Hello,

We supply training kits to technical schools and to small builders of demonstration stands, who set them up as part of their own exhibits. We need a five-axis desktop robot arm with a gripper, about 100 a year. Customers assemble it with hand tools, take it apart to show how it works and order single spare parts. We expect to revise details between school years.

The arm should pick up 50 g on one side, swing it through at least 160 degrees in about a second and set it down on the other. It must reach at least 330 mm from the middle of its stand to the gripper's tips, and hold the load out level there for a few seconds at a time. The gripper should take anything from thin card to objects 45 mm wide, and flat-sided objects must not twist out of it.

It will usually stand loose on a table, inside the 300 mm circle marked on our bench mats, and should carry its load there in every heading. Some customers will want to fix it to a wooden bench. The arm itself should weigh no more than 600 g, because pupils carry it about. The electronics may lie beside it.

Everything runs at 5 V and draws 25 W at most. Benches have switched mains blocks with two-blade American sockets, and that switch must cut all power. Our phone app teaches and replays poses over Bluetooth serial. Pupils must also be able to reprogram the controller over USB.

The rooms are dry, at 10 to 35 °C.

Please send us a proposal.

---

**What 50 g at arm's length asks**

The hard case is the arm held out level with its load. The load sits 366 mm from the shoulder, so it alone asks for 0.05 × 9.81 × 0.366 = 0.18 N m. With the links I estimate 0.62 N m at the shoulder, 0.29 at the elbow and 0.10 at the wrist. These set the drives. The 600 g and 25 W limits stop me from simply fitting larger ones.

**Five axes, each on its own servo**

1. *Axes.* Waist, shoulder, elbow, wrist roll and wrist pitch, with 120 mm from shoulder to elbow. Each joint is driven directly, by a servo horn screwed to one of its two links. The alternative is to put the elbow's servo on the turntable and drive the elbow by a rod. That saves only 0.055 × 9.81 × 0.13 = 0.07 N m at the shoulder, and a single rod meets a dead centre within a half turn.

2. *Two servo sizes.* Waist, shoulder and elbow get standard 55 g metal-gear servos: 0.85 N m at stall, 0.42 rated. Roll, pitch and gripper get 9 g micro servos: 0.18 at stall, 0.09 rated. Standard servos in all six places would add 3 × 46 = 138 g, which takes a 540 g arm over 600 g even without its ballast. They would also add 0.046 × 9.81 × (0.19 + 0.24 + 0.28) = 0.32 N m at the shoulder.

3. *A rubber band at the shoulder.* 0.62 N m is above the servo's rating. A second shoulder servo would bring the stall current to 5.9 A, or 29 W. A band from the turntable to a peg 29 mm from the shoulder axis takes off about 0.3 N m. I estimate that the servo then carries 0.40 N m at most in any pose. That is only 0.02 under its rating, so the band's pull has to be measured before release.

**Keeping the waist upright**

4. *The drum is the bearing.* A horn alone would carry the whole overhang. The 96 mm disc therefore runs 0.2 mm above the greased rim of a 98 mm drum. After 0.2 / 48 = a quarter of a degree of tilt it rests on the rim, which takes the moment off the horn.

5. *Six slide-in feet.* On four feet with their tips 132 mm out the arm would weigh 500 g. Level and loaded, it would have its centre of mass about 120 mm out by estimate, and the tipping line between two feet would be only 132 × cos 45° = 93 mm out. Four feet at the limit of the 300 mm circle would give 106, still too little. The six tips stand 148 mm from the axis, 296 mm across, which puts the line at 148 × cos 30° = 128 mm. A one-piece stand would need a far larger print. Each foot's tongue slides under two lips on the base, and a screw from below holds it at the flange's rim.

6. *Ballast and bench holes.* The six feet bring the arm to 540 g, which alone would leave the centre of mass 120 × 550 / 590 = 112 mm out. Two 20 g strips of balance weights on the drum's inner wall bring the arm to 580 g and draw it in to 120 × 550 / 630 = 105 mm. For a wooden bench, a 3.4 mm hole goes through each foot root and the flange, for a wood screw.

**Links shaped round servos and leads**

7. *Turntable.* The shoulder servo lies at 45°. Pointing straight down, its ears would reach 37.25 mm below the axis, and the disc is only 36.4 below it.

8. *Upper arm.* A cup at each end gives access to the horn screws. A passage 10 mm wide and 11 high between them takes four servo leads, and lets a 7.6 mm plug through.

9. *Forearm.* The elbow servo sits in an oval pocket. The roll servo drops into a 31 mm window and slides forward. It measures 29.7 mm from underside to spline tip, so it just passes.

10. *Horn screws.* Two screws 14 mm apart carry each standard horn's torque: 0.85 / 0.014 = 61 N each at stall. Their link holes are drilled to 2.55 mm for 2.5 mm screws, which keeps the play to 0.4°.

**Jaws that stay parallel**

11. *Parallelogram.* Jaws pivoted directly on the gear axes, with their tips 91 mm ahead, would each turn 14° to open to 45 mm, and would meet a flat-sided object at 28° to each other. Instead, each finger hangs on a 31 mm crank and a pair of 31 mm guide links. Toothed cranks couple the sides 1:1, so one servo drives both.

12. *Grip.* At rated torque each jaw presses with 0.09 / (2 × 0.031) = 1.45 N when nearly shut, before pivot friction. Holding 0.49 N between two pads then needs a friction of 0.17, which a foam pad gives with ease.

13. *Pivots.* Each screw clamps an aluminium sleeve 0.4 mm longer than the pieces on it. The nut can be tight while the pieces swing freely.

**Power and control**

14. All six servos stalled draw 3 × 1.2 + 3 × 0.36 = 4.7 A, so a 5 V, 5 A supply with overload cut-out feeds them. Of the servos, only roll and pitch, 0.72 A, pass through the breadboard, whose contacts carry 1 A. The others are wired to the supply's screw terminal. An Arduino Uno on its own USB charger is programmable over USB, and an HC-05 module talks to the phone. The Uno's USB lead forks, to the charger and to a computer. A plain lead would let the computer keep the controller live with the switch off, so the computer's branch has its 5 V wire cut. A 1 and 2 kilohm divider drops the line to its receiver to 3.3 V.

15. Micro servo leads are ordered 350 mm long, so that their joins lie in the open beside the shoulder. Slack loops allow for the waist's swing.

**Making 100 sets**

- *Printed links, PLA:* twelve shapes at this volume, revised yearly and sold singly, do not justify moulds. PLA is stiff and suits 35 °C rooms.
- *Base:* flange down, with supports under the foot slots' lips.
- *Feet:* solid, on the sole, so that the layers run along them, with supports under the tongue.
- *Turntable:* disc down. The 45° servo seat roofs itself, but the rim above it needs supports.
- *Upper arm and forearm:* lying down, layers lengthwise. The forearm needs supports under its elbow end and in the roll servo's window.
- *Wrist bracket:* pocket up.
- *Cranks and guide links:* solid and flat, with pivot holes reamed.
- *Palm and fingers:* flat and reamed; the fingers have light infill.
- *Sleeves:* sawn from 5 and 4 mm aluminium tube.
- *Grip pads:* cut from 3 mm foam sheet.
- *USB leads:* bought forked, with two A plugs and a B plug. The red wire in the computer's branch is cut and taped over.
- *Bought:* servos, horns, screws, band, self-adhesive balance weights, boards, supplies and jumper wires.

**Order of assembly**

1. Set every servo to mid travel. Open each horn's two screw holes through the link that goes on it, to 2 mm in the round horns and 1.5 in the micro horns.
2. Slide in the feet and screw them from below. Stick the ballast to the drum's inner wall.
3. Fit the base servo, lead its wires out through the drum's side, add its horn, grease the drum's rim and fit the turntable.
4. Fit the shoulder servo, its horn and the upper arm.
5. Build the gripper on the palm.
6. Fit the roll and elbow servos to the forearm, then the wrist bracket. The pitch servo comes after it, since it covers the roll horn's screws. Add the gripper.
7. Screw the forearm to the upper arm, tie on the band, thread the leads through the upper arm and wire the boards.

For service, each arm joint parts at the two screws of its horn. At the shoulder the band is unhooked first. The upper arm and the shoulder's horn have to come off before the turntable, and the gripper and pitch servo before the wrist bracket.

**Check against the brief**

- *Reach 330 mm:* met. 383 with the jaws shut, 367 round a 45 mm object.
- *50 g held level:* to be tested. The pitch servo carries about 0.10 N m, over its rated 0.09 and under its 0.18 peak, so this pose is for seconds only.
- *Loose on the table in every heading:* met at rest by estimate, with 128 - 105 = 23 mm to spare between two feet at full reach. Swinging at full reach isn't met at the waist servo's full 310° a second: the outward pull of 0.63 × 5.41² × 0.105 = 1.9 N, 97 mm up at the shoulder, tips with 0.19 N m against 0.63 × 9.81 × 0.023 = 0.14. At a steady 160° a second it is 0.05. The controller's program must therefore limit the waist's speed and ramp its starts and stops, and the swing still needs a trial on these feet.
- *Swing of 160°:* met, 180°. *In a second:* to be tested; 0.52 s without load at the servo's full speed, and longer at full reach, where the speed has to be limited.
- *Card to 45 mm:* met. The pads press together when shut and open to 53 mm.
- *Flat-sided objects don't twist out:* to be tested. The jaws stay parallel, but the flat part at their tips is only 6 mm long. If objects turn, both fingers need a longer flat.
- *Wooden bench:* met, by six screws through the feet.
- *Hand tools and single spares:* met; screws, plugs and tape, with glue only at the pads and the ballast.
- *10 to 35 °C:* to be tested, with the servos warm from holding a load.
- *300 mm circle:* met, 296.
- *600 g:* estimated at 580; to be weighed. The ballast parts into 5 g pieces, which can come off if the prints turn out heavier.
- *5 V, 25 W:* 23.9 W by the parts' ratings, 23.4 for six stalled servos and 0.45 for controller and radio; to be tested on the bought batch.
- *One switch cuts all power:* met for the servos, with both supplies' two-blade American plugs in the switched block. With a computer plugged in, the charger is still the controller's only 5 V source. The forked lead leaves the computer just ground and the two data lines, which it holds to ground through 15 kilohm each when nothing answers. This is to be tested by programming through the lead and then turning off the switch. A plain USB lead in its place would keep the controller live. There is no brake, so the arm sags when the switch is used.
- *Phone and USB:* provided; to be tested with the app.

Other trade-offs: the shoulder, elbow and wrist joints are carried on one side only, and the grip centre lies 23 mm off the roll axis, so rolling the wrist also shifts the object. No axis has a stop that keeps the gripper off the table or the feet, so poses have to be taught clear of both.

design.py (build123d, millimetres) builds the pieces and their assembly, and ends with product, the parts list, where each made piece names the folder of its shop programs. Its other words: bodies: what moves as one, the first standing still; joins: how the copies of a body hold; joints: a tree, each at 0 in the pose drawn; loops: pins that close a linkage; couples: gears, screws, belts and cables; springs: their two ends; cables: drawn only; order: each copy with the way it comes from, and how far; show: about six seconds of the product at work; beside: lies by the product; yearly: how many are made in a year; spec: the ratings, loads, sizes and flows of such a product; drives: what moves each axis; tools: tool points with their payload. Part 1 of 2:

FILE: design.py
"""Five-axis desktop robot arm with a geared gripper: printed PLA links, each screwed to the horn of a hobby servo."""
from math import acos, atan2, cos, degrees, radians, sin, tan
from types import SimpleNamespace

from build123d import *


HEADING = -45  # turntable, from the x axis: midway between two feet
LEAN = 26  # upper arm, back from upright
BEND = 87  # forearm, forward from straight
ROLL = 68  # wrist, from level
PITCH = -1  # gripper, up from straight
CRANK = 67  # gripper cranks, outward from straight ahead

# Servos MG995 and SG90. Heights count from the underside of the ears; the lead leaves at the output's end of the case.
# The horns' holes are opened to horn_pilot by hand, each pair through the link that goes on it.
STANDARD = SimpleNamespace(length=40.7, width=19.7, ears=54, ear=2.4, pitch=49.5, rows=(-5, 5), hole=4.4, up=10, down=26.7, nose=10.1,
                           collar=13, collar_top=12.4, idler=10, spline=5.9, spline_top=16.2, teeth=25, screw=3, wire=1.3,
                           hub=9, face=20, web=1.8, horn=20, horn_t=2.5, horn_holes=7, horn_pilot=2)
MICRO = SimpleNamespace(length=22.2, width=11.8, ears=32.2, ear=2.4, pitch=27.8, rows=(0,), hole=2.2, up=6.8, down=15.9, nose=5.9,
                        collar=11.4, collar_top=10.8, idler=5.6, spline=4.8, spline_top=13.8, teeth=21, screw=2, wire=1.1,
                        hub=6.8, face=15.6, web=0.8, horn=20, horn_t=2, horn_holes=4.5, horn_pilot=1.5)
for servo in (STANDARD, MICRO):
    servo.mid = servo.nose - servo.length / 2  # middle of the case, from the output
    servo.ear_holes = [(servo.mid + end * servo.pitch / 2, y) for end in (-1, 1) for y in servo.rows]
    servo.seat = servo.face - servo.ear  # from the ears' top to the horn's face
    servo.lead_z = 4 - servo.down
GROMMET = (2, 5.6, 3.6)  # where a standard servo's lead comes out: length, width, height
CASE_SCREW_L, CASE_SCREW_SEAT = 25, (5, 1.6)  # the four screws that close a standard servo, and their heads' seats: across, deep
SPIGOT_D, SPIGOT_H = 7.8, 1  # ring on the round horn that centres a link
HORN_LET_IN = 1  # a micro horn lies so deep in the piece that it drives

# Fits and holes
SEAT_PLAY = 0.5  # round a servo's case
FIT = 0.3  # between printed pieces that slide
LEAD_IN = 0.5
RECESS_DRAFT = 35  # leads a horn in, and prints on an upright wall without support
PILOT_STANDARD, PILOT_MICRO = 2.3, 1.6  # for the 2.9 and 2 mm tapping screws
FITTED_STANDARD = 2.55  # drilled for the two 2.5 screws of a round horn, whose shanks carry its torque with 0.4 degrees of play
CLEAR_MICRO = 2.3  # for 2 mm screws
SPIGOT_HOLE, SHAFT_HOLE, MICRO_SHAFT_HOLE, DRIVER_HOLE = 8.2, 17.5, 12.5, 4.6
M4_SLEEVE, M3_SLEEVE, SLEEVE_WALL = 5, 4, 0.4  # the gripper swings on lengths of drawn tube, each clamped between a screw's head and its nut
PIVOT_PLAY = 0.03
M4_RUN, M3_RUN = M4_SLEEVE + PIVOT_PLAY, M3_SLEEVE + PIVOT_PLAY  # reamed

# Base and feet
FLANGE_D, FLANGE_T, DRUM_D, DRUM_H, DRUM_WALL, ROOT_R = 130, 4, 98, 56, 3, 3
BASE_TURN = 135  # the base servo lies between two pairs of feet
LUG_W, LUG_H, LUG_GAP = 20, 15.6, 7
POST_W, POST_T, POST_WINDOW, SPOKE_W = 24, 8, (9, 8, 29), 10  # window: width, from, to
LEAD_SLOT = 4.6  # opens the window upward, so that the servo goes straight down with its lead
CHEEK_L, CHEEK_H = 3, 4  # four cheeks centre the servo's case in the drum
LEAD_HOLE, LEAD_HOLE_Z = 10, 14
FEET, FOOT_TIP, FOOT_KNEE, FOOT_W, FOOT_H, FOOT_TIP_W, FOOT_TIP_H = 6, 148, 80, 13, 13, 12, 3.6
GROOVE_D, GROOVE_DEPTH = 7, 2
BENCH_HOLE_R, BENCH_HOLE = 57, 3.4  # through each foot and the flange, for a 3 x 30 wood screw into the bench
FOOT_SCREW_R, FOOT_SCREW_SINK, FOOT_PILOT_H = 61.5, 4.4, 10.8  # the screw from below that holds a foot's tongue down at the flange's rim, where the table lifts it

# Turntable
RIM_GAP = 0.2  # after a quarter of a degree of tilt the disc slides on the drum's greased rim, which takes the moment off the horn
DISC_D, DISC_T, DISC_Z = 96, 4.4, DRUM_H + RIM_GAP
SHOULDER_X, SHOULDER_Y, SHOULDER_Z = 13, 1.5, 97  # middle of the shoulder horn's face
SERVO_SLANT = 45
HEAD_R, HEAD_RIM, UPRIGHT_FRONT, UPRIGHT_BACK_TOP, UPRIGHT_BACK_FOOT = 24.5, 3, 5, 21, 25.5
UPRIGHT_HEEL, UPRIGHT_KNEE, UPRIGHT_NECK, UPRIGHT_TOE = -34, (-25, 88), [(25.5, 70), (28, 63)], 35  # the neck flares into the disc
RECESS_HEEL, RECESS_KNEE, RECESS_TOE = -26, (-19, 89), 15.5
EYE_X, EYE_Y, EYE_T, EYE_W, EYE_H, EYE_BAR, EYE_EDGE_R = -22, -6, 6, 14, 11.6, 3, 1.3

# Upper arm
UPPER_L, RING_R, RING_WALL, RING_FLOOR, RIM_R, UPPER_T = 120, 21, 3, 4.4, 1, 20
ELBOW_RING_L = 3  # the elbow's ring is drawn out toward the middle
SHOULDER_SCOOP = (-RING_R - 1, 11), (0, 14.5), (RING_R + 2, UPPER_T + 1.5)  # the rims, seen from the side
ELBOW_SCOOP = (UPPER_L + RING_R + 1, 9.5), (UPPER_L, 12), (UPPER_L - RING_R - ELBOW_RING_L - 1, UPPER_T + 1.5)
WAIST_W, FLARE_W, FLARE_X, SIDE_H, SIDE_IN, SPINE_STEP = 29.5, 39, 4, 4, 9.5, 1
PASSAGE_W, PASSAGE_Z = 10, (6.5, 14, 17.5)  # floor, eaves and ridge
HOOK_R, HOOK_ANGLE, HOOK_W, HOOK_T, PEG_D, PEG_H = 29, 140, 8, 4, 6, 10.4

# Forearm: z = 0 is the elbow horn's face
FORE_L, FORE_TAIL_X, FORE_R, FORE_TAPER_X, FORE_TIP_H = 90, -5.5, 19.5, 22, 33
FORE_BACK, FORE_FRONT, FORE_BLOCK, FORE_TAIL_BACK, FORE_TAIL_FROM = -24, -3.6, 3, -19, 10
FORE_STEP, FORE_EDGE_R = (38, 43.5), 2.5
POCKET_X, POCKET_W = (-21, 42), 30
ROLL_SEAT, ROLL_Z, WINDOW_L, CHANNEL_D = 80, (FORE_BACK + FORE_BLOCK) / 2, 31, 5.5
ROLL_SHAFT_HOLE, ROLL_SCREW_SINK = 12, 4

# Wrist bracket
WRIST_W, WRIST_T, WRIST_WALL, WRIST_END_WALL, PITCH_X = 33, 28, 3.5, 4, 29.5
WRIST_SCOOP = [(4, -WRIST_T / 2), (22, -3.5), (PITCH_X + WRIST_W / 2 + 1, 1.5)]
PITCH_HORN_Z = 17

# Gripper: z = 0 is the palm's front, x = y = 0 lies between the gears
TANG_X, TANG_R, TANG_Y, TANG_T, TANG_SLOT = -37.5, 14.5, -5.5, 8, 0.8
PALM_T, PALM_BACK_X, PALM_NOSE_X, PALM_NOSE_W = 5, -19.5, 25, 15
BLOCK_W, BLOCK_Y, BLOCK_EDGE_R = 18, (-8.6, 25.5), 1
MODULE, TEETH, TEETH_CUT, PRESSURE_ANGLE, BACKLASH = 1.125, 24, 12, 20, 0.15
GEAR_Y, GEAR_Z, GEAR_T = MODULE * TEETH / 2, 2.6, 4
BLOCK_T = MICRO.seat - GEAR_Z - HORN_LET_IN
FIRST_TOOTH = 30  # from the driving crank's lever
GUIDE_X, GUIDE_Y, LINK_L, LEVER_W, EYE_D = 20, 5, 31, 8, 9
LINK_W, LINK_T, LINK_END_D, LINK_FACE = 5, 3, 8, 5.6
END_PLAY = 0.2  # on each side of a pivot
SHANK_T, JAW_T, RAMP_X = 7, 14.4, (5.5, 10.5)
FINGER_Z = -(PALM_T + SHANK_T) / 2
JAW_FACE, JAW_BENDS = [(5, -5), (18, -2.5), (32, -6.5), (40, -6.5)], (22, 12)  # gripping face, and its two radii
JAW_BACK = [(-6, 8), (5, 6.8), (17, 7), (30, 4.4), (40, -2)]
PAD_T, PAD_FROM = 3, 4  # the pad starts so far along the gripping face
# Open, the pads are 53 apart. Shut, the cranks drive them 2.9 past their first touch, of which the play of pivots and teeth takes 1.5
CRANK_SHUT, CRANK_OPEN = 5.6, 85

# Rubber band
BAND_W, BAND_T = 4, 1.2

# Ballast: strips of balance weights, bent to the drum's inner wall
BALLAST_L, BALLAST_H, BALLAST_T = 37, 19, 3.5

# Electronics, all on the 2.54 mm grid of pin headers
GRID, PIN, PIN_L, PLUG_L = 2.54, 0.64, 6, 14
CONTACT_GRIP = 0.04  # a socket's spring contact is so much tighter than its pin
UNO_L, UNO_W, UNO_Z, UNO_T, SOCKET_H = 68.6, 53.3, 2, 1.6, 8.5  # Arduino Uno R3
DIGITAL_PINS = [(63.5 - GRID * n - 1.52 * (n > 7), 50.8) for n in range(18)]  # D0 to D13, GND, AREF, SDA, SCL
POWER_PINS = [(27.94 + GRID * (n + (n > 7)), GRID) for n in range(14)]  # 5 V is the fifth, GND the sixth and seventh
USB_Y, USB_MOUTH, USB_H = 38.1, -6.3, 11
BREAD_L, BREAD_W, BREAD_H = 82, 55, 8.5
CHARGER_L, SUPPLY_L, CHARGER_W, CHARGER_H, CHARGER_SEAM = 52, 70, 40, 26, 5
TAPE_T, TAPE_L, WIRE_D, SUPPLY_WIRE_D = 0.3, 20, 1.2, 1.4

BOTTOM = (Align.CENTER, Align.CENTER, Align.MIN)
TOP = (Align.CENTER, Align.CENTER, Align.MAX)


def polar(radius, angle):
    return Vector(radius * cos(radians(angle)), radius * sin(radians(angle)))


def mouth(plane, d, size=LEAD_IN):
    """The cone that gives a hole its lead-in; the plane's normal points out of the piece."""
    with BuildPart() as cone:
        with Locations(plane):
            Cone(d / 2, d / 2 + size, size, align=TOP)
    return cone.part


def pivot_hole(d, low, high):
    """A pivot's hole along z with a lead-in at both ends."""
    with BuildPart() as hole:
        with BuildSketch(Plane.XZ):
            Polygon((0, low), (d / 2 + FIT, low), (d / 2, low + FIT), (d / 2, high - FIT), (d / 2 + FIT, high), (0, high), align=None)
        revolve(axis=Axis.Z)
    return hole.part


def countersunk_hole(plane, sink, depth):
    """For a 2 mm screw; the plane's normal points out of the piece."""
    with BuildPart() as hole:
        with Locations(plane):
            Cylinder(CLEAR_MICRO / 2, depth, align=TOP)
        add(mouth(plane, CLEAR_MICRO, (sink - CLEAR_MICRO) / 2))
    return hole.part


def case_room(servo, depth):
    """The pocket that locates a servo's case, with its lead-in at z = 0."""
    size = servo.length + SEAT_PLAY, servo.width + SEAT_PLAY
    with BuildPart() as room:
        with Locations((servo.mid, 0)):
            Box(*size, depth, align=BOTTOM)
        with BuildSketch():
            with Locations((servo.mid, 0)):
                Rectangle(size[0] + 2 * FIT, size[1] + 2 * FIT)
        extrude(amount=FIT, taper=45)
    return room.part


def servo_seat(servo, pilot, pilot_depth, shaft_hole):
    """What a link leaves free for a servo that comes shaft first: z = 0 is the face under the ears, +z goes into the link."""
    with BuildPart() as room:
        add(case_room(servo, servo.up - servo.ear + FIT))
        with BuildSketch():
            with Locations((-servo.collar / 2, 0)):
                SlotOverall(1.3 * servo.idler + 1, servo.idler + 1)
        extrude(amount=servo.collar_top - servo.ear + FIT)
        with Locations((0, 0, servo.up - servo.ear)):
            Cylinder(shaft_hole / 2, servo.face - servo.up, align=BOTTOM)
        with Locations(*servo.ear_holes):
            Cylinder(pilot / 2, pilot_depth, align=BOTTOM)
    return room.part


def horn_seat(through):
    """What a piece leaves free for a micro horn, its two screws and the driver: z = 0 is the piece's face, +z goes into it."""
    with BuildPart() as room:
        with BuildSketch(Plane.XY.offset(HORN_LET_IN)):
            SlotOverall(MICRO.horn + FIT, MICRO.hub + FIT)
        extrude(amount=-HORN_LET_IN, taper=-RECESS_DRAFT)
        Cylinder(DRIVER_HOLE / 2, through, align=BOTTOM)
        with GridLocations(2 * MICRO.horn_holes, 0, 2, 1):
            Cylinder(CLEAR_MICRO / 2, through, align=BOTTOM)
    return room.part


BASE_SERVO_Z = DISC_Z - STANDARD.face
SLOT_END = DRUM_D / 2 + 0.2
FOOT_ANGLES = [BASE_TURN + (k + 0.5) * 360 / FEET for k in range(FEET)]  # the base servo's lead comes out midway between two


def make_base():
    outer, inner = DRUM_D / 2, DRUM_D / 2 - DRUM_WALL
    post_x, block_x = STANDARD.nose + SEAT_PLAY / 2, STANDARD.nose - STANDARD.length - SEAT_PLAY / 2
    feet = [Rot(0, 0, angle - BASE_TURN) for angle in FOOT_ANGLES]
    with BuildPart() as base:
        # Flange with a lug for each foot, trimmed round
        Cylinder(FLANGE_D / 2 + 5, FLANGE_T, align=BOTTOM)
        with Locations(*feet[:FEET // 2]):
            Box(FLANGE_D + 5, LUG_W, LUG_H, align=BOTTOM)
        Cylinder(outer, DRUM_H, align=BOTTOM)
        roots = base.edges().filter_by(lambda e: abs(e.center().Z - FLANGE_T) < 0.01 and outer - 1 < e.center().length < FLANGE_D / 2)
        corners = base.edges().filter_by(Axis.Z).filter_by(lambda e: FLANGE_T < e.center().Z < LUG_H and e.center().length < outer + ROOT_R)
        fillet(roots + corners, ROOT_R)
        Cylinder(FLANGE_D / 2, DRUM_H, align=BOTTOM, mode=Mode.INTERSECT)
        Cylinder(inner, DRUM_H, align=BOTTOM, mode=Mode.SUBTRACT)
        chamfer(base.faces().sort_by(Axis.Z)[0].outer_wire().edges(), LEAD_IN)
        # A T-slot parts each lug in two
        with BuildPart(mode=Mode.PRIVATE) as slot:
            with BuildSketch(Plane.YZ.offset(SLOT_END)):
                with Locations((0, FLANGE_T)):
                    Rectangle(FOOT_W + FIT, FOOT_H - FLANGE_T + FIT, align=(Align.CENTER, Align.MIN))
                    Rectangle(LUG_GAP, LUG_H, align=(Align.CENTER, Align.MIN))
            extrude(amount=FLANGE_D / 2)
            with Locations((BENCH_HOLE_R, 0, 0)):
                Cylinder(BENCH_HOLE / 2, FLANGE_T, align=BOTTOM)
            add(countersunk_hole(Plane((FOOT_SCREW_R, 0, 0), z_dir=(0, 0, -1)), FOOT_SCREW_SINK, FLANGE_T))
        with Locations(*feet):
            add(slot.part, mode=Mode.SUBTRACT)
        # Servo pedestals: a post on two spokes, and a block on the wall
        with BuildPart():
            with Locations((post_x + POST_T / 2, 0)):
                Box(POST_T, POST_W, BASE_SERVO_Z, align=BOTTOM)
            with BuildSketch():
                for side in (-1, 1):
                    with Locations(Location((post_x, side * POST_W / 2), side * 45)):
                        Rectangle(inner, SPOKE_W, align=(Align.MIN, Align.MAX if side > 0 else Align.MIN))
            extrude(amount=FLANGE_T)
            with BuildSketch(Plane.XZ):
                Polygon((block_x, BASE_SERVO_Z), (-outer, BASE_SERVO_Z), (-outer, BASE_SERVO_Z - 28), (block_x, BASE_SERVO_Z - 10), align=None)
            extrude(amount=POST_W / 2, both=True)
            with BuildSketch(Plane.XZ):
                for x, reach in ((post_x, -CHEEK_L), (block_x, CHEEK_L)):
                    cheek = [(x, BASE_SERVO_Z), (x + reach, BASE_SERVO_Z), (x + reach, BASE_SERVO_Z - CHEEK_H), (x, BASE_SERVO_Z - CHEEK_H - CHEEK_L)]
                    Polygon(*(cheek if reach < 0 else cheek[::-1]), align=None)
            extrude(amount=POST_W / 2, both=True)
            with Locations(Location((0, 0, BASE_SERVO_Z), (180, 0, 0))):
                add(case_room(STANDARD, CHEEK_H + CHEEK_L), mode=Mode.SUBTRACT)
            Cylinder(inner + 1, DRUM_H, align=BOTTOM, mode=Mode.INTERSECT)
        with Locations((post_x + POST_T / 2, 0, POST_WINDOW[1])):
            Box(POST_T, POST_WINDOW[0], POST_WINDOW[2] - POST_WINDOW[1], align=BOTTOM, mode=Mode.SUBTRACT)
        with Locations((post_x, 0, POST_WINDOW[2])):
            Box(2 * GROMMET[0], GROMMET[1] + SEAT_PLAY, DRUM_H, align=BOTTOM, mode=Mode.SUBTRACT)  # notch that lets the lead's grommet pass
            Box(2 * POST_T, LEAD_SLOT, DRUM_H, align=BOTTOM, mode=Mode.SUBTRACT)
        with Locations(*[(x, y, BASE_SERVO_Z) for x, y in STANDARD.ear_holes]):
            Cylinder(PILOT_STANDARD / 2, 9, align=TOP, mode=Mode.SUBTRACT)
        with Locations(Location((outer, 0, LEAD_HOLE_Z), (0, 90, 0))):
            Cylinder(LEAD_HOLE / 2, 3 * DRUM_WALL, mode=Mode.SUBTRACT)
    return base.part


def make_foot():
    """Drawn about the base's axis."""
    def section(x, width, height, radius):
        with BuildSketch(Plane.YZ.offset(x)) as s:
            Rectangle(width, height, align=(Align.CENTER, Align.MIN))
            fillet(s.vertices().group_by(Axis.Y)[-1], radius)
        return s.sketch

    root = SLOT_END + FIT
    with BuildPart() as foot:
        loft([section(root, FOOT_W, FOOT_H, 1), section(FLANGE_D / 2, FOOT_W, FOOT_H, 1), section(FOOT_KNEE, FOOT_W, FOOT_H, 3),
              section(FOOT_TIP, FOOT_TIP_W, FOOT_TIP_H, 2.8)], ruled=True)
        with BuildSketch():
            RectangleRounded(2 * FOOT_TIP - 0.2, FOOT_W + 1, 5)
        extrude(amount=FOOT_H, mode=Mode.INTERSECT)
        chamfer(foot.faces().sort_by(Axis.X)[0].edges(), LEAD_IN)
        # The tongue lies on the flange and ends at the drum
        Cylinder(FLANGE_D / 2 + FIT, FLANGE_T, align=BOTTOM, mode=Mode.SUBTRACT)
        # Groove along the top, fading out at the tip
        rise = GROOVE_D / 2 - GROOVE_DEPTH
        for x, z in ((root - 1, FOOT_H + rise + 1.2), (FOOT_KNEE, FOOT_H + rise), (FOOT_TIP, FOOT_TIP_H + GROOVE_D / 2 + 0.1)):
            with BuildSketch(Plane.YZ.offset(x)):
                with Locations((0, z)):
                    Circle(GROOVE_D / 2)
        loft(ruled=True, mode=Mode.SUBTRACT)
        with Locations((FOOT_SCREW_R, 0, 0)):
            Cylinder(PILOT_MICRO / 2, FOOT_PILOT_H, align=BOTTOM, mode=Mode.SUBTRACT)
        with Locations((BENCH_HOLE_R, 0, 0)):
            Hole(BENCH_HOLE / 2)
    return foot.part


DISC_TOP = DISC_Z + DISC_T
SHOULDER = Pos(SHOULDER_X, SHOULDER_Y, SHOULDER_Z) * Rot(90, 0, 0)  # on the turntable: z is the shoulder's axis
SHOULDER_SEAT_Y = SHOULDER_Y + STANDARD.seat
EYE_BAR_Z = DISC_TOP + EYE_H - EYE_BAR / 2


def upright_outline(radius, heel, knee, neck):
    """A round head on a slanting back; neck is the run of points from the head's front down to the disc."""
    centre = Vector(SHOULDER_X, SHOULDER_Z)
    to_knee = Vector(knee) - centre
    leaves = degrees(atan2(to_knee.Y, to_knee.X) - acos(radius / to_knee.length))
    back, front = centre + polar(radius, leaves), centre + polar(radius, -35)
    with BuildSketch() as outline:
        with BuildLine():
            ThreePointArc(front, centre + polar(radius, 45), back)
            slope = Line(back, knee)
            Spline(knee, (heel, DISC_TOP - 1), tangents=(slope % 1, (0, -1)))
            Line((heel, DISC_TOP - 1), neck[-1])
            Spline(front, *neck, tangents=(polar(1, -125), Vector(neck[-1]) - Vector(neck[-2]) + Vector(neck[-1][0] - neck[-2][0], 0)))
        make_face()
    return outline.sketch


def make_turntable():
    """Drawn at its height over the table."""
    top = SHOULDER_Z + HEAD_R
    with BuildPart() as table:
        with BuildPart() as upright:
            with BuildSketch(Plane.XZ.offset(-UPRIGHT_FRONT)):
                add(upright_outline(HEAD_R, UPRIGHT_HEEL, UPRIGHT_KNEE, [*UPRIGHT_NECK, (UPRIGHT_TOE, DISC_TOP - 1)]))
            extrude(amount=UPRIGHT_FRONT - UPRIGHT_BACK_FOOT - 1)
            fillet(upright.faces().sort_by(Axis.Y)[0].edges().filter_by(lambda e: e.center().Z > DISC_TOP), 2.5)
            split(bisect_by=Plane((0, UPRIGHT_BACK_TOP, top), z_dir=(0, top - DISC_TOP, UPRIGHT_BACK_FOOT - UPRIGHT_BACK_TOP)), keep=Keep.BOTTOM)
            with BuildSketch(Plane.XZ.offset(-SHOULDER_SEAT_Y)):
                add(upright_outline(HEAD_R - HEAD_RIM, RECESS_HEEL, RECESS_KNEE, [(RECESS_TOE + 5, 73), (RECESS_TOE, DISC_TOP - 1)]))
            extrude(amount=-UPRIGHT_BACK_FOOT, mode=Mode.SUBTRACT)
        with BuildSketch(Plane.XZ) as disc:
            Polygon((0, DISC_Z), (DISC_D / 2, DISC_Z), (DISC_D / 2, DISC_TOP - 2.5), (DISC_D / 2 - 3.5, DISC_TOP), (0, DISC_TOP), align=None)
            fillet(disc.vertices().sort_by_distance((DISC_D / 2 - 3.5, DISC_TOP))[0], 4)
        revolve(axis=Axis.Z)
        with Locations(SHOULDER * Pos(0, 0, -STANDARD.seat) * Rot(0, 0, SERVO_SLANT)):
            add(servo_seat(STANDARD, PILOT_STANDARD, 9, SHAFT_HOLE), mode=Mode.SUBTRACT)
        # Eye for the rubber band
        with BuildPart() as eye:
            with BuildSketch(Plane.YZ.offset(EYE_X)) as frame:
                with Locations((EYE_Y, DISC_TOP)):
                    Rectangle(EYE_W, EYE_H, align=(Align.CENTER, Align.MIN))
                fillet(frame.vertices().group_by(Axis.Y)[-1], 2)
                with Locations((EYE_Y, DISC_TOP + EYE_H / 2)):
                    Rectangle(EYE_W - 2 * EYE_BAR, EYE_H - 2 * EYE_BAR, mode=Mode.SUBTRACT)
            extrude(amount=EYE_T / 2, both=True)
            fillet(eye.faces().filter_by(Axis.X).edges().filter_by(lambda e: e.center().Z > DISC_TOP + 1), EYE_EDGE_R)
        # The base horn's ring centres the disc
        with Locations((0, 0, DISC_Z)):
            Cylinder(SPIGOT_HOLE / 2, SPIGOT_H + 0.4, align=BOTTOM, mode=Mode.SUBTRACT)
            with GridLocations(2 * STANDARD.horn_holes, 0, 2, 1):
                Cylinder(FITTED_STANDARD / 2, DISC_T, align=BOTTOM, mode=Mode.SUBTRACT)
        add(mouth(Plane((0, 0, DISC_Z), z_dir=(0, 0, -1)), SPIGOT_HOLE), mode=Mode.SUBTRACT)
    return table.part


def make_upper_arm():
    """From the shoulder's axis along x; z = 0 lies on the two horns."""
    def section(x, width):
        half, crest = width / 2, UPPER_T - SPINE_STEP
        with BuildSketch(Plane.YZ.offset(x)) as s:
            with BuildLine():
                Polyline((-half, SIDE_H), (-half, 0), (half, 0), (half, SIDE_H))
                for side in (-1, 1):
                    TangentArc((side * half, SIDE_H), (side * (half - SIDE_IN), crest), tangent=(0, 1))
                Polyline((SIDE_IN - half, crest), (SIDE_IN - half, UPPER_T), (half - SIDE_IN, UPPER_T), (half - SIDE_IN, crest))
            make_face()
        return s.sketch

    ends = (0, 0), (UPPER_L, 0)
    with BuildPart() as arm:
        loft([section(FLARE_X, FLARE_W), section(UPPER_L / 2, WAIST_W), section(UPPER_L - FLARE_X, FLARE_W)])
        with BuildSketch() as rings:
            Circle(RING_R)
            with Locations((UPPER_L - ELBOW_RING_L / 2, 0)):
                SlotCenterToCenter(ELBOW_RING_L, 2 * RING_R)
        extrude(amount=UPPER_T + 1)
        # Both rings are scooped down toward the tips
        for tip, middle, last in (SHOULDER_SCOOP, ELBOW_SCOOP):
            with BuildSketch(Plane.XZ):
                with BuildLine():
                    ThreePointArc(tip, middle, last)
                    Polyline(last, (tip[0], last[1]), tip)
                make_face()
            extrude(amount=RING_R + 1, both=True, mode=Mode.SUBTRACT)
        with BuildSketch(Plane.XY.offset(RING_FLOOR)):
            add(rings.sketch)
            offset(amount=-RING_WALL)
        extrude(amount=UPPER_T, mode=Mode.SUBTRACT)
        rims = arm.faces().filter_by(lambda f: f.geom_type == GeomType.CYLINDER and f.normal_at().Z > 0.5 and len(f.inner_wires()) == 1)
        fillet([edge for rim in rims for edge in rim.inner_wires()[0].edges()], RIM_R)
        with Locations(*ends):
            Hole(SPIGOT_HOLE / 2)
            add(mouth(Plane.XY.reverse(), SPIGOT_HOLE), mode=Mode.SUBTRACT)
            with GridLocations(2 * STANDARD.horn_holes, 0, 2, 1):
                Hole(FITTED_STANDARD / 2)
        # Passage for four leads, wide enough to draw a plug past the others, with a roof that prints without support
        floor, eaves, ridge = PASSAGE_Z
        with BuildSketch(Plane.YZ):
            Polygon((-PASSAGE_W / 2, floor), (PASSAGE_W / 2, floor), (PASSAGE_W / 2, eaves), (PASSAGE_W / 2 + eaves - ridge, ridge),
                    (ridge - eaves - PASSAGE_W / 2, ridge), (-PASSAGE_W / 2, eaves), align=None)
        extrude(amount=UPPER_L, mode=Mode.SUBTRACT)
        # Lug and headed peg for the rubber band
        with BuildSketch():
            with Locations(Location(polar((RING_R + HOOK_R) / 2 + 0.5, HOOK_ANGLE), HOOK_ANGLE)):
                RectangleRounded(HOOK_R - RING_R + HOOK_W - 1, HOOK_W, 2.5)
        extrude(amount=HOOK_T)
        with Locations(polar(HOOK_R, HOOK_ANGLE)):
            Cylinder(PEG_D / 2, PEG_H, align=BOTTOM)
            with Locations((0, 0, PEG_H - 0.8)):
                Cone(PEG_D / 2, PEG_D / 2 + 1, 1, align=TOP)
                Cylinder(PEG_D / 2 + 1, 0.8, align=BOTTOM)
    return arm.part


ELBOW_SERVO = Rot(0, 0, 180)  # on the forearm, at the horn's face
ROLL_AXIS = Pos(ROLL_SEAT + MICRO.seat, MICRO.mid, ROLL_Z)
ALONG_X = Plane((0, 0, 0), x_dir=(0, -1, 0), z_dir=(1, 0, 0)).location  # turns a servo's shaft to +x, its lead to -y


def make_forearm():
    """From the elbow's axis along x."""
    tail = FORE_TAIL_X - FORE_R - 1
    with BuildPart() as arm:
        with BuildSketch(Plane.XY.offset(FORE_BACK)):
            with BuildLine():
                ThreePointArc((FORE_TAIL_X, FORE_R), (FORE_TAIL_X - FORE_R, 0), (FORE_TAIL_X, -FORE_R))
                for side in (-1, 1):
                    FilletPolyline((FORE_TAIL_X, side * FORE_R), (FORE_TAPER_X, side * FORE_R), (FORE_L, side * FORE_TIP_H / 2), radius=300)
                Line((FORE_L, FORE_TIP_H / 2), (FORE_L, -FORE_TIP_H / 2))
            make_face()
        extrude(amount=FORE_BLOCK - FORE_BACK)
        # Seen from above: a step on the horn's side, and a tail that thins
        with BuildSketch(Plane.XZ):
            with BuildLine():
                FilletPolyline((tail, FORE_FRONT), (FORE_STEP[0], FORE_FRONT), (FORE_STEP[1], FORE_BLOCK), (FORE_L, FORE_BLOCK), radius=5)
                Polyline((FORE_L, FORE_BLOCK), (FORE_L, FORE_BACK), (FORE_TAIL_FROM, FORE_BACK))
                TangentArc((FORE_TAIL_FROM, FORE_BACK), (tail, FORE_TAIL_BACK), tangent=(-1, 0))
                Line((tail, FORE_TAIL_BACK), (tail, FORE_FRONT))
            make_face()
        extrude(amount=FORE_R + 1, both=True, mode=Mode.INTERSECT)
        flanks = arm.faces().filter_by(lambda f: abs(f.normal_at().Z) > 0.5)
        fillet([e for e in flanks.edges() if abs(e.center().Y) > 1 or e.center().X < FORE_TAIL_X], FORE_EDGE_R)
        # Elbow servo: an oval pocket down to its ears, then its seat
        with BuildSketch(Plane.XY.offset(-STANDARD.seat)):
            with Locations((sum(POCKET_X) / 2, 0)):
                SlotOverall(POCKET_X[1] - POCKET_X[0], POCKET_W)
        extrude(amount=FORE_BACK, mode=Mode.SUBTRACT)
        with Locations(Pos(0, 0, -STANDARD.seat) * ELBOW_SERVO):
            add(servo_seat(STANDARD, PILOT_STANDARD, 9, SHAFT_HOLE), mode=Mode.SUBTRACT)
        # Roll servo: it drops into the window and slides forward into its seat
        with Locations((ROLL_SEAT - WINDOW_L / 2, 0, ROLL_Z)):
            Box(WINDOW_L, 2 * FORE_R, MICRO.width + SEAT_PLAY + 2 * FIT, mode=Mode.SUBTRACT)
        with Locations(ROLL_AXIS * ALONG_X * Pos(0, 0, -MICRO.seat)):
            add(servo_seat(MICRO, CLEAR_MICRO, FORE_L - ROLL_SEAT, ROLL_SHAFT_HOLE), mode=Mode.SUBTRACT)
        # Its two screws come from the end face, where a straight driver reaches them and the wrist hides them
        for side in (-1, 1):
            add(countersunk_hole(Plane((FORE_L, side * MICRO.pitch / 2, ROLL_Z), z_dir=(1, 0, 0)), ROLL_SCREW_SINK, FORE_L - ROLL_SEAT), mode=Mode.SUBTRACT)
        # A groove runs out behind the window on each side
        for side in (-1, 1):
            with Locations(Plane((ROLL_SEAT - WINDOW_L + 1, side * 17.5, ROLL_Z), z_dir=(-1, side * 0.2, 0))):
                Cylinder(CHANNEL_D / 2, WINDOW_L + 2, align=BOTTOM, mode=Mode.SUBTRACT)
    return arm.part


WRIST_ON_HORN = Pos(-HORN_LET_IN, -MICRO.mid, 0)  # the roll axis is off the bracket's middle


def make_wrist_bracket():
    """From its end wall along x; the pitch servo comes in from -z."""
    def outline(wall, end_wall):
        half = WRIST_W / 2 - wall
        with BuildSketch() as s:
            with BuildLine():
                Polyline((PITCH_X, half), (end_wall, half), (end_wall, -half), (PITCH_X, -half))
                ThreePointArc((PITCH_X, -half), (PITCH_X + half, 0), (PITCH_X, half))
            make_face()
        return s.sketch

    seat = PITCH_HORN_Z - MICRO.seat
    with BuildPart() as bracket:
        extrude(outline(0, 0), amount=WRIST_T / 2, both=True)
        with BuildSketch(Plane.XZ):
            with BuildLine():
                ThreePointArc(*WRIST_SCOOP)
                Polyline(WRIST_SCOOP[2], (WRIST_SCOOP[2][0], -WRIST_T), (WRIST_SCOOP[0][0], -WRIST_T), WRIST_SCOOP[0])
            make_face()
        extrude(amount=WRIST_W, both=True, mode=Mode.SUBTRACT)
        rim = bracket.faces().filter_by(lambda f: f.normal_at().Z < -0.5).edges().filter_by(lambda e: abs(e.center().Y) > 1 or e.center().X > PITCH_X)
        fillet(rim, 1.5)
        fillet(bracket.faces().sort_by(Axis.Z)[-1].edges().filter_by(lambda e: e.center().X > 1), 2)
        extrude(Pos(0, 0, seat) * outline(WRIST_WALL, WRIST_END_WALL), amount=WRIST_T, dir=(0, 0, -1), mode=Mode.SUBTRACT)
        with Locations((PITCH_X, 0, seat)):
            add(servo_seat(MICRO, PILOT_MICRO, 7, MICRO_SHAFT_HOLE), mode=Mode.SUBTRACT)
        with Locations(Pos(0, MICRO.mid, 0) * ALONG_X):
            add(horn_seat(WRIST_END_WALL), mode=Mode.SUBTRACT)
    return bracket.part


GRIPPER_SERVO = Pos(0, GEAR_Y, GEAR_Z + HORN_LET_IN) * Rot(0, 0, 90)  # on the palm, at the horn's face
PALM_PIVOTS = [(0, -GEAR_Y), (GUIDE_X, GUIDE_Y), (GUIDE_X, -GUIDE_Y)]
PALM_ON_HORN = Pos(-TANG_X, TANG_R, TANG_Y - HORN_LET_IN) * Rot(-90, 0, 0)


def make_palm():
    tang_out, hub = TANG_Y - TANG_T, 8
    with BuildPart() as palm:
        with BuildSketch() as plate:
            Polygon((PALM_NOSE_X, -PALM_NOSE_W / 2), (PALM_NOSE_X, PALM_NOSE_W / 2), (BLOCK_W / 2, 18), (-BLOCK_W / 2, 18), (PALM_BACK_X, 8),
                    (PALM_BACK_X, TANG_Y), (PALM_BACK_X - 6, TANG_Y), (PALM_BACK_X - 6, tang_out), (PALM_BACK_X + 3, tang_out), (0, -GEAR_Y - hub - 2), align=None)
            for corner, radius in (((PALM_NOSE_X, -PALM_NOSE_W / 2), 4), ((PALM_NOSE_X, PALM_NOSE_W / 2), 4), ((PALM_BACK_X, 8), 5), ((PALM_BACK_X, TANG_Y), 2),
                                   ((PALM_BACK_X + 3, tang_out), 8), ((0, -GEAR_Y - hub - 2), hub)):
                fillet(plate.vertices().sort_by_distance(corner)[0], radius)
        extrude(amount=-PALM_T)
        with BuildSketch():
            with Locations((0, sum(BLOCK_Y) / 2)):
                RectangleRounded(BLOCK_W, BLOCK_Y[1] - BLOCK_Y[0], 2)
        extrude(amount=-BLOCK_T)
        fillet(palm.edges().group_by(Axis.Z)[0], BLOCK_EDGE_R)
        # Tang: a drop that runs out into the plate
        with BuildSketch(Plane.XZ.offset(-TANG_Y)):
            with BuildLine():
                leaves = Vector(TANG_X, -TANG_R) + polar(TANG_R, -50)
                ThreePointArc((TANG_X, 0), (TANG_X - TANG_R, -TANG_R), leaves)
                Polyline(leaves, (-BLOCK_W / 2 - 1, -BLOCK_T + 1), (-BLOCK_W / 2 - 1, 0), (TANG_X, 0))
            make_face()
        extrude(amount=TANG_T)
        with Locations(Plane((TANG_X, TANG_Y, -TANG_R), x_dir=(1, 0, 0), z_dir=(0, -1, 0))):
            add(horn_seat(TANG_T), mode=Mode.SUBTRACT)
        with BuildSketch(Plane.XZ.offset(-tang_out - TANG_SLOT)):
            with Locations((TANG_X, -TANG_R)):
                SlotCenterToCenter(2 * MICRO.horn_holes, DRIVER_HOLE + FIT)
        extrude(amount=TANG_SLOT, taper=-RECESS_DRAFT, mode=Mode.SUBTRACT)
        with Locations(GRIPPER_SERVO * Pos(0, 0, -MICRO.seat)):
            add(servo_seat(MICRO, PILOT_MICRO, 7, MICRO_SHAFT_HOLE), mode=Mode.SUBTRACT)
        with Locations(*PALM_PIVOTS):
            add(pivot_hole(M4_RUN, -PALM_T, 0), mode=Mode.SUBTRACT)
    return palm.part


FINGER_FRONT, GEAR_FACE = FINGER_Z + SHANK_T, GEAR_Z + GEAR_T
CRANK_HEAD_Z = GEAR_FACE + END_PLAY  # underside of the screw heads over the cranks


def crank_blank(first_tooth, way):
    """Disc, involute teeth over half of the rim, and the lever along x; z as on the palm."""
    base_r, root_r, tip_r = GEAR_Y * cos(radians(PRESSURE_ANGLE)), GEAR_Y - 1.25 * MODULE, GEAR_Y + MODULE
    involute = lambda r: degrees(tan(acos(base_r / r)) - acos(base_r / r))
    half = lambda r: 90 / TEETH - degrees(BACKLASH / 2 / GEAR_Y) + involute(GEAR_Y) - involute(r)
    radii = [base_r + (tip_r - base_r) * k / 4 for k in range(5)]
    with BuildSketch() as tooth:
        with BuildLine():
            for side in (-1, 1):
                Spline(*[polar(r, side * half(r)) for r in radii])
            Line(polar(tip_r, -half(tip_r)), polar(tip_r, half(tip_r)))
            Polyline(polar(base_r, -half(base_r)), polar(root_r - 0.5, -half(base_r) - 1), polar(root_r - 0.5, half(base_r) + 1), polar(base_r, half(base_r)))
        make_face()
    with BuildPart() as crank:
        with BuildSketch(Plane.XY.offset(GEAR_Z)):
            Circle(root_r)
            with PolarLocations(0, TEETH_CUT, way * first_tooth, way * TEETH_CUT * 360 / TEETH):
                add(tooth.sketch)
            with Locations((LINK_L / 2, 0)):
                Rectangle(LINK_L, LEVER_W)
        extrude(amount=GEAR_T)
        with Locations((LINK_L, 0, GEAR_FACE)):
            Cylinder(EYE_D / 2, GEAR_FACE - FINGER_FRONT - END_PLAY, align=TOP)
        with Locations((LINK_L, 0)):
            add(pivot_hole(M3_RUN, FINGER_FRONT + END_PLAY, GEAR_FACE), mode=Mode.SUBTRACT)
    return crank.part


def make_driving_crank():
    with BuildPart() as crank:
        add(crank_blank(FIRST_TOOTH, -1))
        with Locations((0, 0, GEAR_Z)):
            add(horn_seat(GEAR_T), mode=Mode.SUBTRACT)
    return crank.part


def make_driven_crank():
    with BuildPart() as crank:
        add(crank_blank(FIRST_TOOTH - 180 / TEETH, 1))
        with Locations((0, 0, END_PLAY)):
            Cylinder(LINK_END_D / 2 + 1, GEAR_Z, align=BOTTOM)  # hub that keeps the teeth off the palm
        add(pivot_hole(M4_RUN, END_PLAY, GEAR_FACE), mode=Mode.SUBTRACT)
    return crank.part


def make_guide_link():
    """From the palm's pivot along x; z as on the palm's front."""
    with BuildPart() as link:
        with Locations((LINK_L / 2, 0, LINK_FACE)):
            Box(LINK_L, LINK_W, LINK_T, align=TOP)
        for x, rests_on in ((0, 0), (LINK_L, FINGER_FRONT)):
            with Locations((x, 0, LINK_FACE)):
                Cylinder(LINK_END_D / 2, LINK_FACE - rests_on - END_PLAY, align=TOP)
            with Locations((x, 0)):
                add(pivot_hole(M4_RUN, rests_on + END_PLAY, LINK_FACE), mode=Mode.SUBTRACT)
    return link.part


def pivot_sleeve(d, length):
    with BuildPart() as sleeve:
        Cylinder(d / 2, length, align=BOTTOM)
        Hole(d / 2 - SLEEVE_WALL)
    return sleeve.part


# Each sleeve is as long as the pieces on it and their end play
def make_guide_sleeve():
    return pivot_sleeve(M4_SLEEVE, PALM_T + 2 * LINK_FACE)


def make_axle_sleeve():
    return pivot_sleeve(M4_SLEEVE, PALM_T + CRANK_HEAD_Z)


def make_crank_sleeve():
    return pivot_sleeve(M3_SLEEVE, CRANK_HEAD_Z - FINGER_Z)


CRANK_PIN = (-GUIDE_X, GEAR_Y - GUIDE_Y)  # on the finger, from its guide pin


def jaw_face():
    with BuildLine() as face:
        FilletPolyline(*JAW_FACE, radius=JAW_BENDS)
    return face.line


def make_left_finger():
    """From its guide pin along x, with +y outward; z as on the palm."""
    heel = Vector(CRANK_PIN)
    with BuildPart() as finger:
        with BuildSketch(Plane.XY.offset(FINGER_Z)):
            with BuildLine():
                outer, inner = heel + polar(EYE_D / 2, 75), heel + polar(EYE_D / 2, 245)
                ThreePointArc(outer, heel + polar(EYE_D / 2, 160), inner)
                Spline(outer, *JAW_BACK, tangents=(polar(1, -15), polar(1, -42)))
                Line(JAW_BACK[-1], JAW_FACE[-1])
                add(jaw_face())
                Spline(inner, (-3, -4), JAW_FACE[0], tangents=(polar(1, -25), Vector(JAW_FACE[1]) - Vector(JAW_FACE[0])))
            make_face()
        extrude(amount=JAW_T)
        # The shank is thinner than the jaw, and rises to it by a ramp
        with BuildSketch(Plane.XZ) as relief:
            top = FINGER_Z + JAW_T
            Polygon((-LINK_L, FINGER_FRONT), (RAMP_X[0], FINGER_FRONT), (RAMP_X[1], top), (RAMP_X[1], top + 1), (-LINK_L, top + 1), align=None)
            fillet(relief.vertices().sort_by_distance((RAMP_X[0], FINGER_FRONT))[0], 2)
        extrude(amount=LINK_L, both=True, mode=Mode.SUBTRACT)
        add(pivot_hole(M4_RUN, FINGER_Z, FINGER_FRONT), mode=Mode.SUBTRACT)
        with Locations(CRANK_PIN):
            add(pivot_hole(M3_RUN, FINGER_Z, FINGER_FRONT), mode=Mode.SUBTRACT)
    return finger.part


def make_right_finger():
    with BuildPart() as finger:
        add(make_left_finger())
        mirror(about=Plane.XZ, mode=Mode.REPLACE)
    return finger.part


def make_grip_pad():
    """As it lies on the left jaw; z = 0 is its middle."""
    path = Wire(jaw_face().edges())
    with BuildPart() as pad:
        with BuildSketch():
            with BuildLine():
                add(path.trim(PAD_FROM / path.length, 1))
                offset(amount=PAD_T, side=Side.RIGHT)
            make_face()
        extrude(amount=JAW_T / 2 - FIT, both=True)
    return pad.part


# Bought: servos and horns. The output's axis is z, and z = 0 is the underside of the ears.
def case_screws(s):
    """The corners of the case's underside, with z pointing out."""
    inset = 0.11 * s.width
    return [Location((s.mid + x * (s.length / 2 - inset), y * (s.width / 2 - inset), -s.down), (180, 0, 0)) for x in (-1, 1) for y in (-1, 1)]


def servo_case(s):
    """The outside of the three-part case that holds motor, gear train, potentiometer and driver board."""
    with BuildPart() as case:
        with Locations((s.mid, 0, -s.down)):
            Box(s.length, s.width, s.up + s.down, align=BOTTOM)
        fillet(case.edges().filter_by(Axis.Z), s.width / 20)
        chamfer(case.faces().sort_by(Axis.Z)[0].edges(), s.width / 25)
        for z in (-s.ear, s.lead_z + 2):  # seams
            with BuildSketch(Plane.XY.offset(z)):
                with Locations((s.mid, 0)):
                    Rectangle(s.length + 1, s.width + 1)
                    RectangleRounded(s.length - 0.5, s.width - 0.5, s.width / 20, mode=Mode.SUBTRACT)
            extrude(amount=0.25, mode=Mode.SUBTRACT)
        with BuildSketch():
            with Locations((s.mid, 0)):
                RectangleRounded(s.ears, s.width - 0.8, s.width / 12)
            with Locations(*s.ear_holes):
                Circle(s.hole / 2, mode=Mode.SUBTRACT)
            with Locations(*[(s.mid + end * s.ears / 2, y) for end in (-1, 1) for y in s.rows]):
                Rectangle(s.ears - s.pitch, s.hole / 2, mode=Mode.SUBTRACT)
        extrude(amount=s.ear)
        with BuildSketch(Plane.XY.offset(s.up)):
            Circle(s.collar / 2)
            with Locations((-s.collar / 2 - 0.15 * s.idler, 0)):
                Circle(s.idler / 2)
        extrude(amount=s.collar_top - s.up)
        with Locations((0, 0, s.collar_top)):
            Hole(s.spline / 2 + 0.05, 2)
        with Locations((s.nose, 0, s.lead_z)):
            if s is STANDARD:
                Box(2 * GROMMET[0], *GROMMET[1:])
            Box(2 * GROMMET[0] + 1 if s is STANDARD else 3, 3 * s.wire + 0.6, s.wire + 0.6, mode=Mode.SUBTRACT)
        # The heads of the four screws that close the case
        with Locations(*case_screws(s)):
            if s is STANDARD:
                Cylinder(CASE_SCREW_SEAT[0] / 2, CASE_SCREW_SEAT[1], align=TOP, mode=Mode.SUBTRACT)
                Cylinder(1, CASE_SCREW_SEAT[1] + CASE_SCREW_L, align=TOP, mode=Mode.SUBTRACT)
            else:
                Cylinder(s.width / 10, 1.5, align=TOP, mode=Mode.SUBTRACT)
                Cylinder(s.width / 12, 1.5, align=TOP)
                add(cross_recess(0, s.width / 10), mode=Mode.SUBTRACT)
    return case.part


def spline_profile(s):
    with BuildSketch() as profile:
        Polygon(*[polar(s.spline / 2 - 0.25 * (k % 2), k * 180 / s.teeth) for k in range(2 * s.teeth)], align=None)
    return profile.sketch


def servo_output(s):
    with BuildPart() as output:
        with Locations((0, 0, s.collar_top - 2)):
            Cylinder(s.spline / 2, 2.4, align=BOTTOM)
        extrude(Pos(0, 0, s.collar_top) * spline_profile(s), amount=s.spline_top - s.collar_top)
        with Locations((0, 0, s.spline_top)):
            Hole(s.screw / 2, s.spline_top - s.collar_top + 1.4)
    return output.part


def servo_horn(s):
    """A disc with a centring ring on the standard servo, two arms on the micro servo."""
    with BuildPart() as horn:
        with BuildSketch(Plane.XY.offset(s.face - s.horn_t)):
            if s is STANDARD:
                Circle(s.horn / 2)
            else:
                SlotOverall(s.horn, s.hub)
        extrude(amount=s.horn_t)
        with Locations((0, 0, s.collar_top + 0.5)):
            Cylinder(s.hub / 2, s.face - s.collar_top - 0.5, align=BOTTOM)
        if s is STANDARD:
            with Locations((0, 0, s.face)):
                Cylinder(SPIGOT_D / 2, SPIGOT_H, align=BOTTOM)
        extrude(spline_profile(s), amount=s.spline_top, mode=Mode.SUBTRACT)
        with Locations((0, 0, s.spline_top + s.web)):
            Cylinder(s.screw + 0.1, s.face, align=BOTTOM, mode=Mode.SUBTRACT)
        Hole(s.screw / 2 + 0.1)
        with PolarLocations(s.horn_holes, 4 if s is STANDARD else 2):
            Hole(s.horn_pilot / 2)
    return horn.part


def make_standard_servo_case():
    return servo_case(STANDARD)


def make_standard_servo_output():
    return servo_output(STANDARD)


def make_round_horn():
    return servo_horn(STANDARD)


def make_micro_servo_case():
    return servo_case(MICRO)


def make_micro_servo_output():
    return servo_output(MICRO)


def make_micro_horn():
    return servo_horn(MICRO)


# Bought: screws and nuts. A screw's head bears on z = 0.
def cross_recess(top, d):
    with BuildPart() as cross:
        with Locations((0, 0, top)):
            for turn in (0, 90):
                Box(1.05 * d, 0.22 * d, 0.4 * d, rotation=(0, 0, turn), align=TOP)
    return cross.part


def pan_screw(d, length, head_d, head_h, point, tip_d):
    with BuildPart() as screw:
        with BuildSketch(Plane.XZ) as section:
            Polygon((0, -length), (tip_d / 2, -length), (d / 2, point - length), (d / 2, 0), (head_d / 2, 0), (head_d / 2, head_h), (0, head_h), align=None)
            fillet(section.vertices().sort_by_distance((head_d / 2, head_h))[0], 0.55 * head_h)
        revolve(axis=Axis.Z)
        add(cross_recess(head_h, d), mode=Mode.SUBTRACT)
    return screw.part


def make_tapping_screw(d, length):
    return pan_screw(d, length, 1.9 * d, 0.83 * d, 0.8 * d, 0.2 * d)


def make_machine_screw(d, length):
    """ISO 7045."""
    return pan_screw(d, length, {2: 4, 3: 5.6, 4: 8}[d], 0.8 * d - 0.1 * (d == 4), 0.12 * d, 0.76 * d)


def countersunk_screw(d, length, head_d, point, tip_d):
    """The top of its head is z = 0."""
    with BuildPart() as screw:
        with BuildSketch(Plane.XZ):
            Polygon((0, -length), (tip_d / 2, -length), (d / 2, point - length), (d / 2, (d - head_d) / 2), (head_d / 2, 0), (0, 0), align=None)
        revolve(axis=Axis.Z)
        add(cross_recess(0, d), mode=Mode.SUBTRACT)
    return screw.part


def make_foot_screw():
    return countersunk_screw(2, 10, 4, 2.4, 0.2)


def make_roll_servo_screw():
    """ISO 7046 M2x16."""
    return countersunk_screw(2, 16, 3.8, 0.24, 1.5)


def hexagon(flats, height):
    with BuildPart() as blank:
        with BuildSketch():
            RegularPolygon(flats / 2, 6, major_radius=False)
        extrude(amount=height)
        with BuildSketch(Plane.XZ):
            Polygon((0, 0), (flats / 2 - 0.05, 0), (0.6 * flats, 0.07 * flats), (0.6 * flats, height - 0.07 * flats), (flats / 2 - 0.05, height), (0, height), align=None)
        revolve(axis=Axis.Z, mode=Mode.INTERSECT)
    return blank.part


def make_nut(d, nylon_insert=False):
    """ISO 4032, or ISO 10511."""
    flats, height = {2: 4, 3: 5.5, 4: 7}[d], 0.8 * d
    with BuildPart() as nut:
        add(hexagon(flats, height))
        if nylon_insert:
            with Locations((0, 0, height)):
                Cone(0.47 * flats, 0.4 * flats, d + 1 - height, align=BOTTOM)
        Hole(d / 2)
    return nut.part


def make_crank_bolt():
    """ISO 4017 M3x18."""
    with BuildPart() as bolt:
        add(hexagon(5.5, 2))
        Cylinder(1.5, 18, align=TOP)
        chamfer(bolt.edges().sort_by(Axis.Z)[0], 0.36)
    return bolt.part


def make_elbow_ear_screw():
    """ISO 1479 ST2.9x9.5."""
    with BuildPart() as screw:
        add(hexagon(5, 2.3))
        with BuildSketch(Plane.XZ):
            Polygon((0, 0), (0, -9.5), (0.3, -9.5), (1.45, -7.2), (1.45, 0), align=None)
        revolve(axis=Axis.Z)
    return screw.part


def make_ballast():
    """Drawn about the drum's axis, with its middle on x."""
    wall = DRUM_D / 2 - DRUM_WALL
    with BuildPart() as ballast:
        Cylinder(wall, BALLAST_H, align=BOTTOM)
        Cylinder(wall - BALLAST_T, BALLAST_H, align=BOTTOM, mode=Mode.SUBTRACT)
        Box(wall + 1, BALLAST_L, BALLAST_H, align=(Align.MIN, Align.CENTER, Align.MIN), mode=Mode.INTERSECT)
    return ballast.part


def make_rubber_band(span, slant):
    with BuildPart() as band:
        with BuildSketch():
            for grow, mode in ((BAND_T, Mode.ADD), (0, Mode.SUBTRACT)):
                with BuildSketch(mode=Mode.PRIVATE) as loop:
                    RectangleRounded(EYE_T + 2 * grow, EYE_BAR + 2 * grow, EYE_EDGE_R + grow, rotation=-slant)
                    with Locations((span, 0)):
                        Circle(PEG_D / 2 + grow)
                    make_hull()
                add(loop.sketch, mode=mode)
        extrude(amount=BAND_W / 2, both=True)
    return band.part


# Bought: the controller, each part as it stands on the table
UNO_TOP = UNO_Z + UNO_T
SOCKET = PIN - CONTACT_GRIP


def make_controller_board():
    with BuildPart() as board:
        with BuildSketch(Plane.XY.offset(UNO_Z)):
            Polygon((0, 0), (66, 0), (66, 2.5), (UNO_L, 5), (UNO_L, 38), (66, 40.6), (66, 51.8), (64.5, UNO_W), (0, UNO_W), align=None)
            with Locations((14, 2.5), (15.2, 50.8), (66, 7.6), (66, 35.6)):
                Circle(1.6, mode=Mode.SUBTRACT)
        extrude(amount=UNO_T)
        with Locations(*DIGITAL_PINS, *POWER_PINS):
            Box(1, 1, UNO_Z, align=BOTTOM)  # solder tails
        with BuildSketch(Plane.XY.offset(UNO_TOP)):  # USB bridge, regulator, reset button and crystal
            for x, y, length, width in ((20, 35, 5, 5), (8, 18, 3.5, 6.5), (6, 49, 6, 6)):
                with Locations((x, y)):
                    Rectangle(length, width)
            with Locations((19, 26)):
                SlotOverall(11, 4.6)
        extrude(amount=2)
    return board.part


def socket_strip(pins):
    with BuildPart() as strip:
        with Locations(((pins[0][0] + pins[-1][0]) / 2, pins[0][1], UNO_TOP)):
            Box(abs(pins[-1][0] - pins[0][0]) + GRID, GRID, SOCKET_H, align=BOTTOM)
        with Locations(*[(x, y, UNO_TOP + SOCKET_H) for x, y in pins]):
            Box(SOCKET, SOCKET, PIN_L + 0.5, align=TOP, mode=Mode.SUBTRACT)
    return strip.part


def make_digital_sockets():
    return socket_strip(DIGITAL_PINS)


def make_power_sockets():
    return socket_strip(POWER_PINS)


def make_microcontroller():
    """ATmega328P in its 28-pin socket."""
    with BuildPart() as chip:
        with Locations((46.4, 16.4, UNO_TOP)):
            Box(35.6, 10, 3, align=BOTTOM)
            Box(34.6, 6.6, 6.5, align=BOTTOM)
            with GridLocations(GRID, 0, 14, 1):
                Box(1.2, 8, 5, align=BOTTOM)
    return chip.part

def make_barrel_jack():
    with BuildPart() as jack:
        with Locations((5.2, 7.6, UNO_TOP)):
            Box(14, 9, 11, align=BOTTOM)
        with Locations(Plane((-1.8, 7.6, UNO_TOP + 6.3), z_dir=(1, 0, 0))):
            Cylinder(3.2, 10, align=BOTTOM, mode=Mode.SUBTRACT)
            Cylinder(1, 10, align=BOTTOM)
    return jack.part


def make_capacitor():
    with BuildPart() as can:
        Cylinder(3.15, 5.8, align=BOTTOM)
        fillet(can.edges().sort_by(Axis.Z)[-1], 0.5)
    return can.part


USB_A, USB_B = (4.5, 12), (7.3, 8)  # height and width of the plugs' shells
USB_DEPTH = 9


def make_usb_socket():
    with BuildPart() as socket:
        with Locations((USB_MOUTH + 8, USB_Y, UNO_TOP)):
            Box(16, 12, USB_H, align=BOTTOM)
        with Locations((USB_MOUTH + USB_DEPTH / 2, USB_Y, UNO_TOP + USB_H / 2)):
            Box(USB_DEPTH, USB_B[1] - CONTACT_GRIP, USB_B[0] - CONTACT_GRIP, mode=Mode.SUBTRACT)
    return socket.part


USB_PLUG_L = 32


def make_usb_plug(shell):
    """It points along +x; x = 0 is the socket's mouth."""
    height, width = shell
    with BuildPart() as plug:
        with Locations((USB_DEPTH / 2 - 1, 0)):
            Box(USB_DEPTH + 2, width, height)
        with BuildSketch(Plane.YZ.offset(-2)):
            RectangleRounded(width + 4, height + 3.5, 2)
        extrude(amount=-20)
        with Locations(Plane.YZ.offset(-USB_PLUG_L)):
            Cone(2.8, 3.8, USB_PLUG_L - 22, align=BOTTOM)
    return plug.part


def plug_in_case(length):
    """It lies on its side, its outlet at x = 0 and its two blades toward +x."""
    with BuildPart() as case:
        with BuildSketch(Plane.YZ):
            with Locations((0, CHARGER_H / 2)):
                RectangleRounded(CHARGER_W, CHARGER_H, 9)
        extrude(amount=length)
        fillet(case.faces().filter_by(Axis.X).edges(), 1.5)
        with BuildSketch(Plane.YZ.offset(CHARGER_SEAM)):  # the cap's seam
            with Locations((0, CHARGER_H / 2)):
                Rectangle(CHARGER_W + 1, CHARGER_H + 1)
                RectangleRounded(CHARGER_W - 1, CHARGER_H - 1, 8.5, mode=Mode.SUBTRACT)
        extrude(amount=0.5, mode=Mode.SUBTRACT)
        with Locations((length + 8, 0, CHARGER_H / 2)):
            with GridLocations(0, 12.7, 1, 2):
                Box(16, 1.5, 6.3)  # NEMA 1-15
    return case.part


def make_charger():
    with BuildPart() as charger:
        add(plug_in_case(CHARGER_L))
        with Locations((USB_DEPTH / 2, 0, CHARGER_H / 2)):
            Box(USB_DEPTH, USB_A[1] - CONTACT_GRIP, USB_A[0] - CONTACT_GRIP, mode=Mode.SUBTRACT)
    return charger.part


RELIEF_L, RELIEF_NECK = 22, (7, 3)  # the neck in the case's wall: across, deep


def make_servo_supply():
    with BuildPart() as supply:
        add(plug_in_case(SUPPLY_L))
        with Locations(Plane((0, 0, CHARGER_H / 2), z_dir=(1, 0, 0))):
            Cylinder(RELIEF_NECK[0] / 2, RELIEF_NECK[1], align=BOTTOM, mode=Mode.SUBTRACT)
    return supply.part


def make_strain_relief():
    """Moulded on the servo supply's lead; x = 0 is the case's wall."""
    with BuildPart() as relief:
        with BuildSketch(Plane.YZ):
            RectangleRounded(15, 8, 2)
        extrude(amount=-RELIEF_L / 2)
        with Locations(Plane.YZ):
            Cylinder(RELIEF_NECK[0] / 2, RELIEF_NECK[1], align=BOTTOM)
        with Locations(Plane.YZ.offset(-RELIEF_L)):
            Cone(2.8, 3.8, RELIEF_L / 2, align=BOTTOM)
    return relief.part


TERMINAL_L, TERMINAL_H, TERMINAL_PITCH, TERMINAL_MOUTH = 36, 12, 5, 4


def make_supply_terminal():
    """The supply lead's end: the lead comes in at -x, the two screw terminals open at x = 0."""
    with BuildPart() as terminal:
        with Locations((-7, 0)):
            Box(14, 14, TERMINAL_H, align=BOTTOM)
        with Locations(Plane((-TERMINAL_L, 0, TERMINAL_H / 2), z_dir=(1, 0, 0))):
            Cone(4, 5.5, TERMINAL_L - 14, align=BOTTOM)
        with GridLocations(0, TERMINAL_PITCH, 1, 2):
            with Locations((0, 0, TERMINAL_H / 2)):
                Box(8, TERMINAL_MOUTH, TERMINAL_MOUTH, mode=Mode.SUBTRACT)
            with Locations((-6, 0, TERMINAL_H)):
                Hole(1.7, 1.5)
    return terminal.part


def bread_hole(column, row):
    """Columns count from 0 to 29; rows 1 to 5 on each side of the channel are a strip, rows 8 and 9 are rails."""
    return (column - 14.5) * GRID, (row + (0.5 if row > 0 else -0.5)) * GRID


def make_breadboard():
    """Contact strips inside it join the radio's pins to the resistors and jumpers, and the supply to the two wrist servos."""
    holes = [bread_hole(c, side * r) for side in (-1, 1) for r in (1, 2, 3, 4, 5, 8, 9) for c in range(30) if r < 8 or c % 6 != 5]
    with BuildPart() as board:
        Box(BREAD_L, BREAD_W, BREAD_H, align=BOTTOM)
        with Locations((0, 0, BREAD_H)):
            Box(BREAD_L, 2.5, 2.5, align=TOP, mode=Mode.SUBTRACT)
            with GridLocations(0, 14 * GRID, 1, 2):
                Box(BREAD_L, 0.4, 0.6, align=TOP, mode=Mode.SUBTRACT)  # seams to the rail strips
        with GridLocations(0, 11 * GRID, 1, 2):
            with Locations((-BREAD_L / 2, 0)):
                Box(3, 4, BREAD_H - 2, align=BOTTOM)  # tabs that hook it to another
        with Locations(*[(x, y, BREAD_H) for x, y in holes]):
            Box(SOCKET, SOCKET, PIN_L + 0.5, align=TOP, mode=Mode.SUBTRACT)
    return board.part
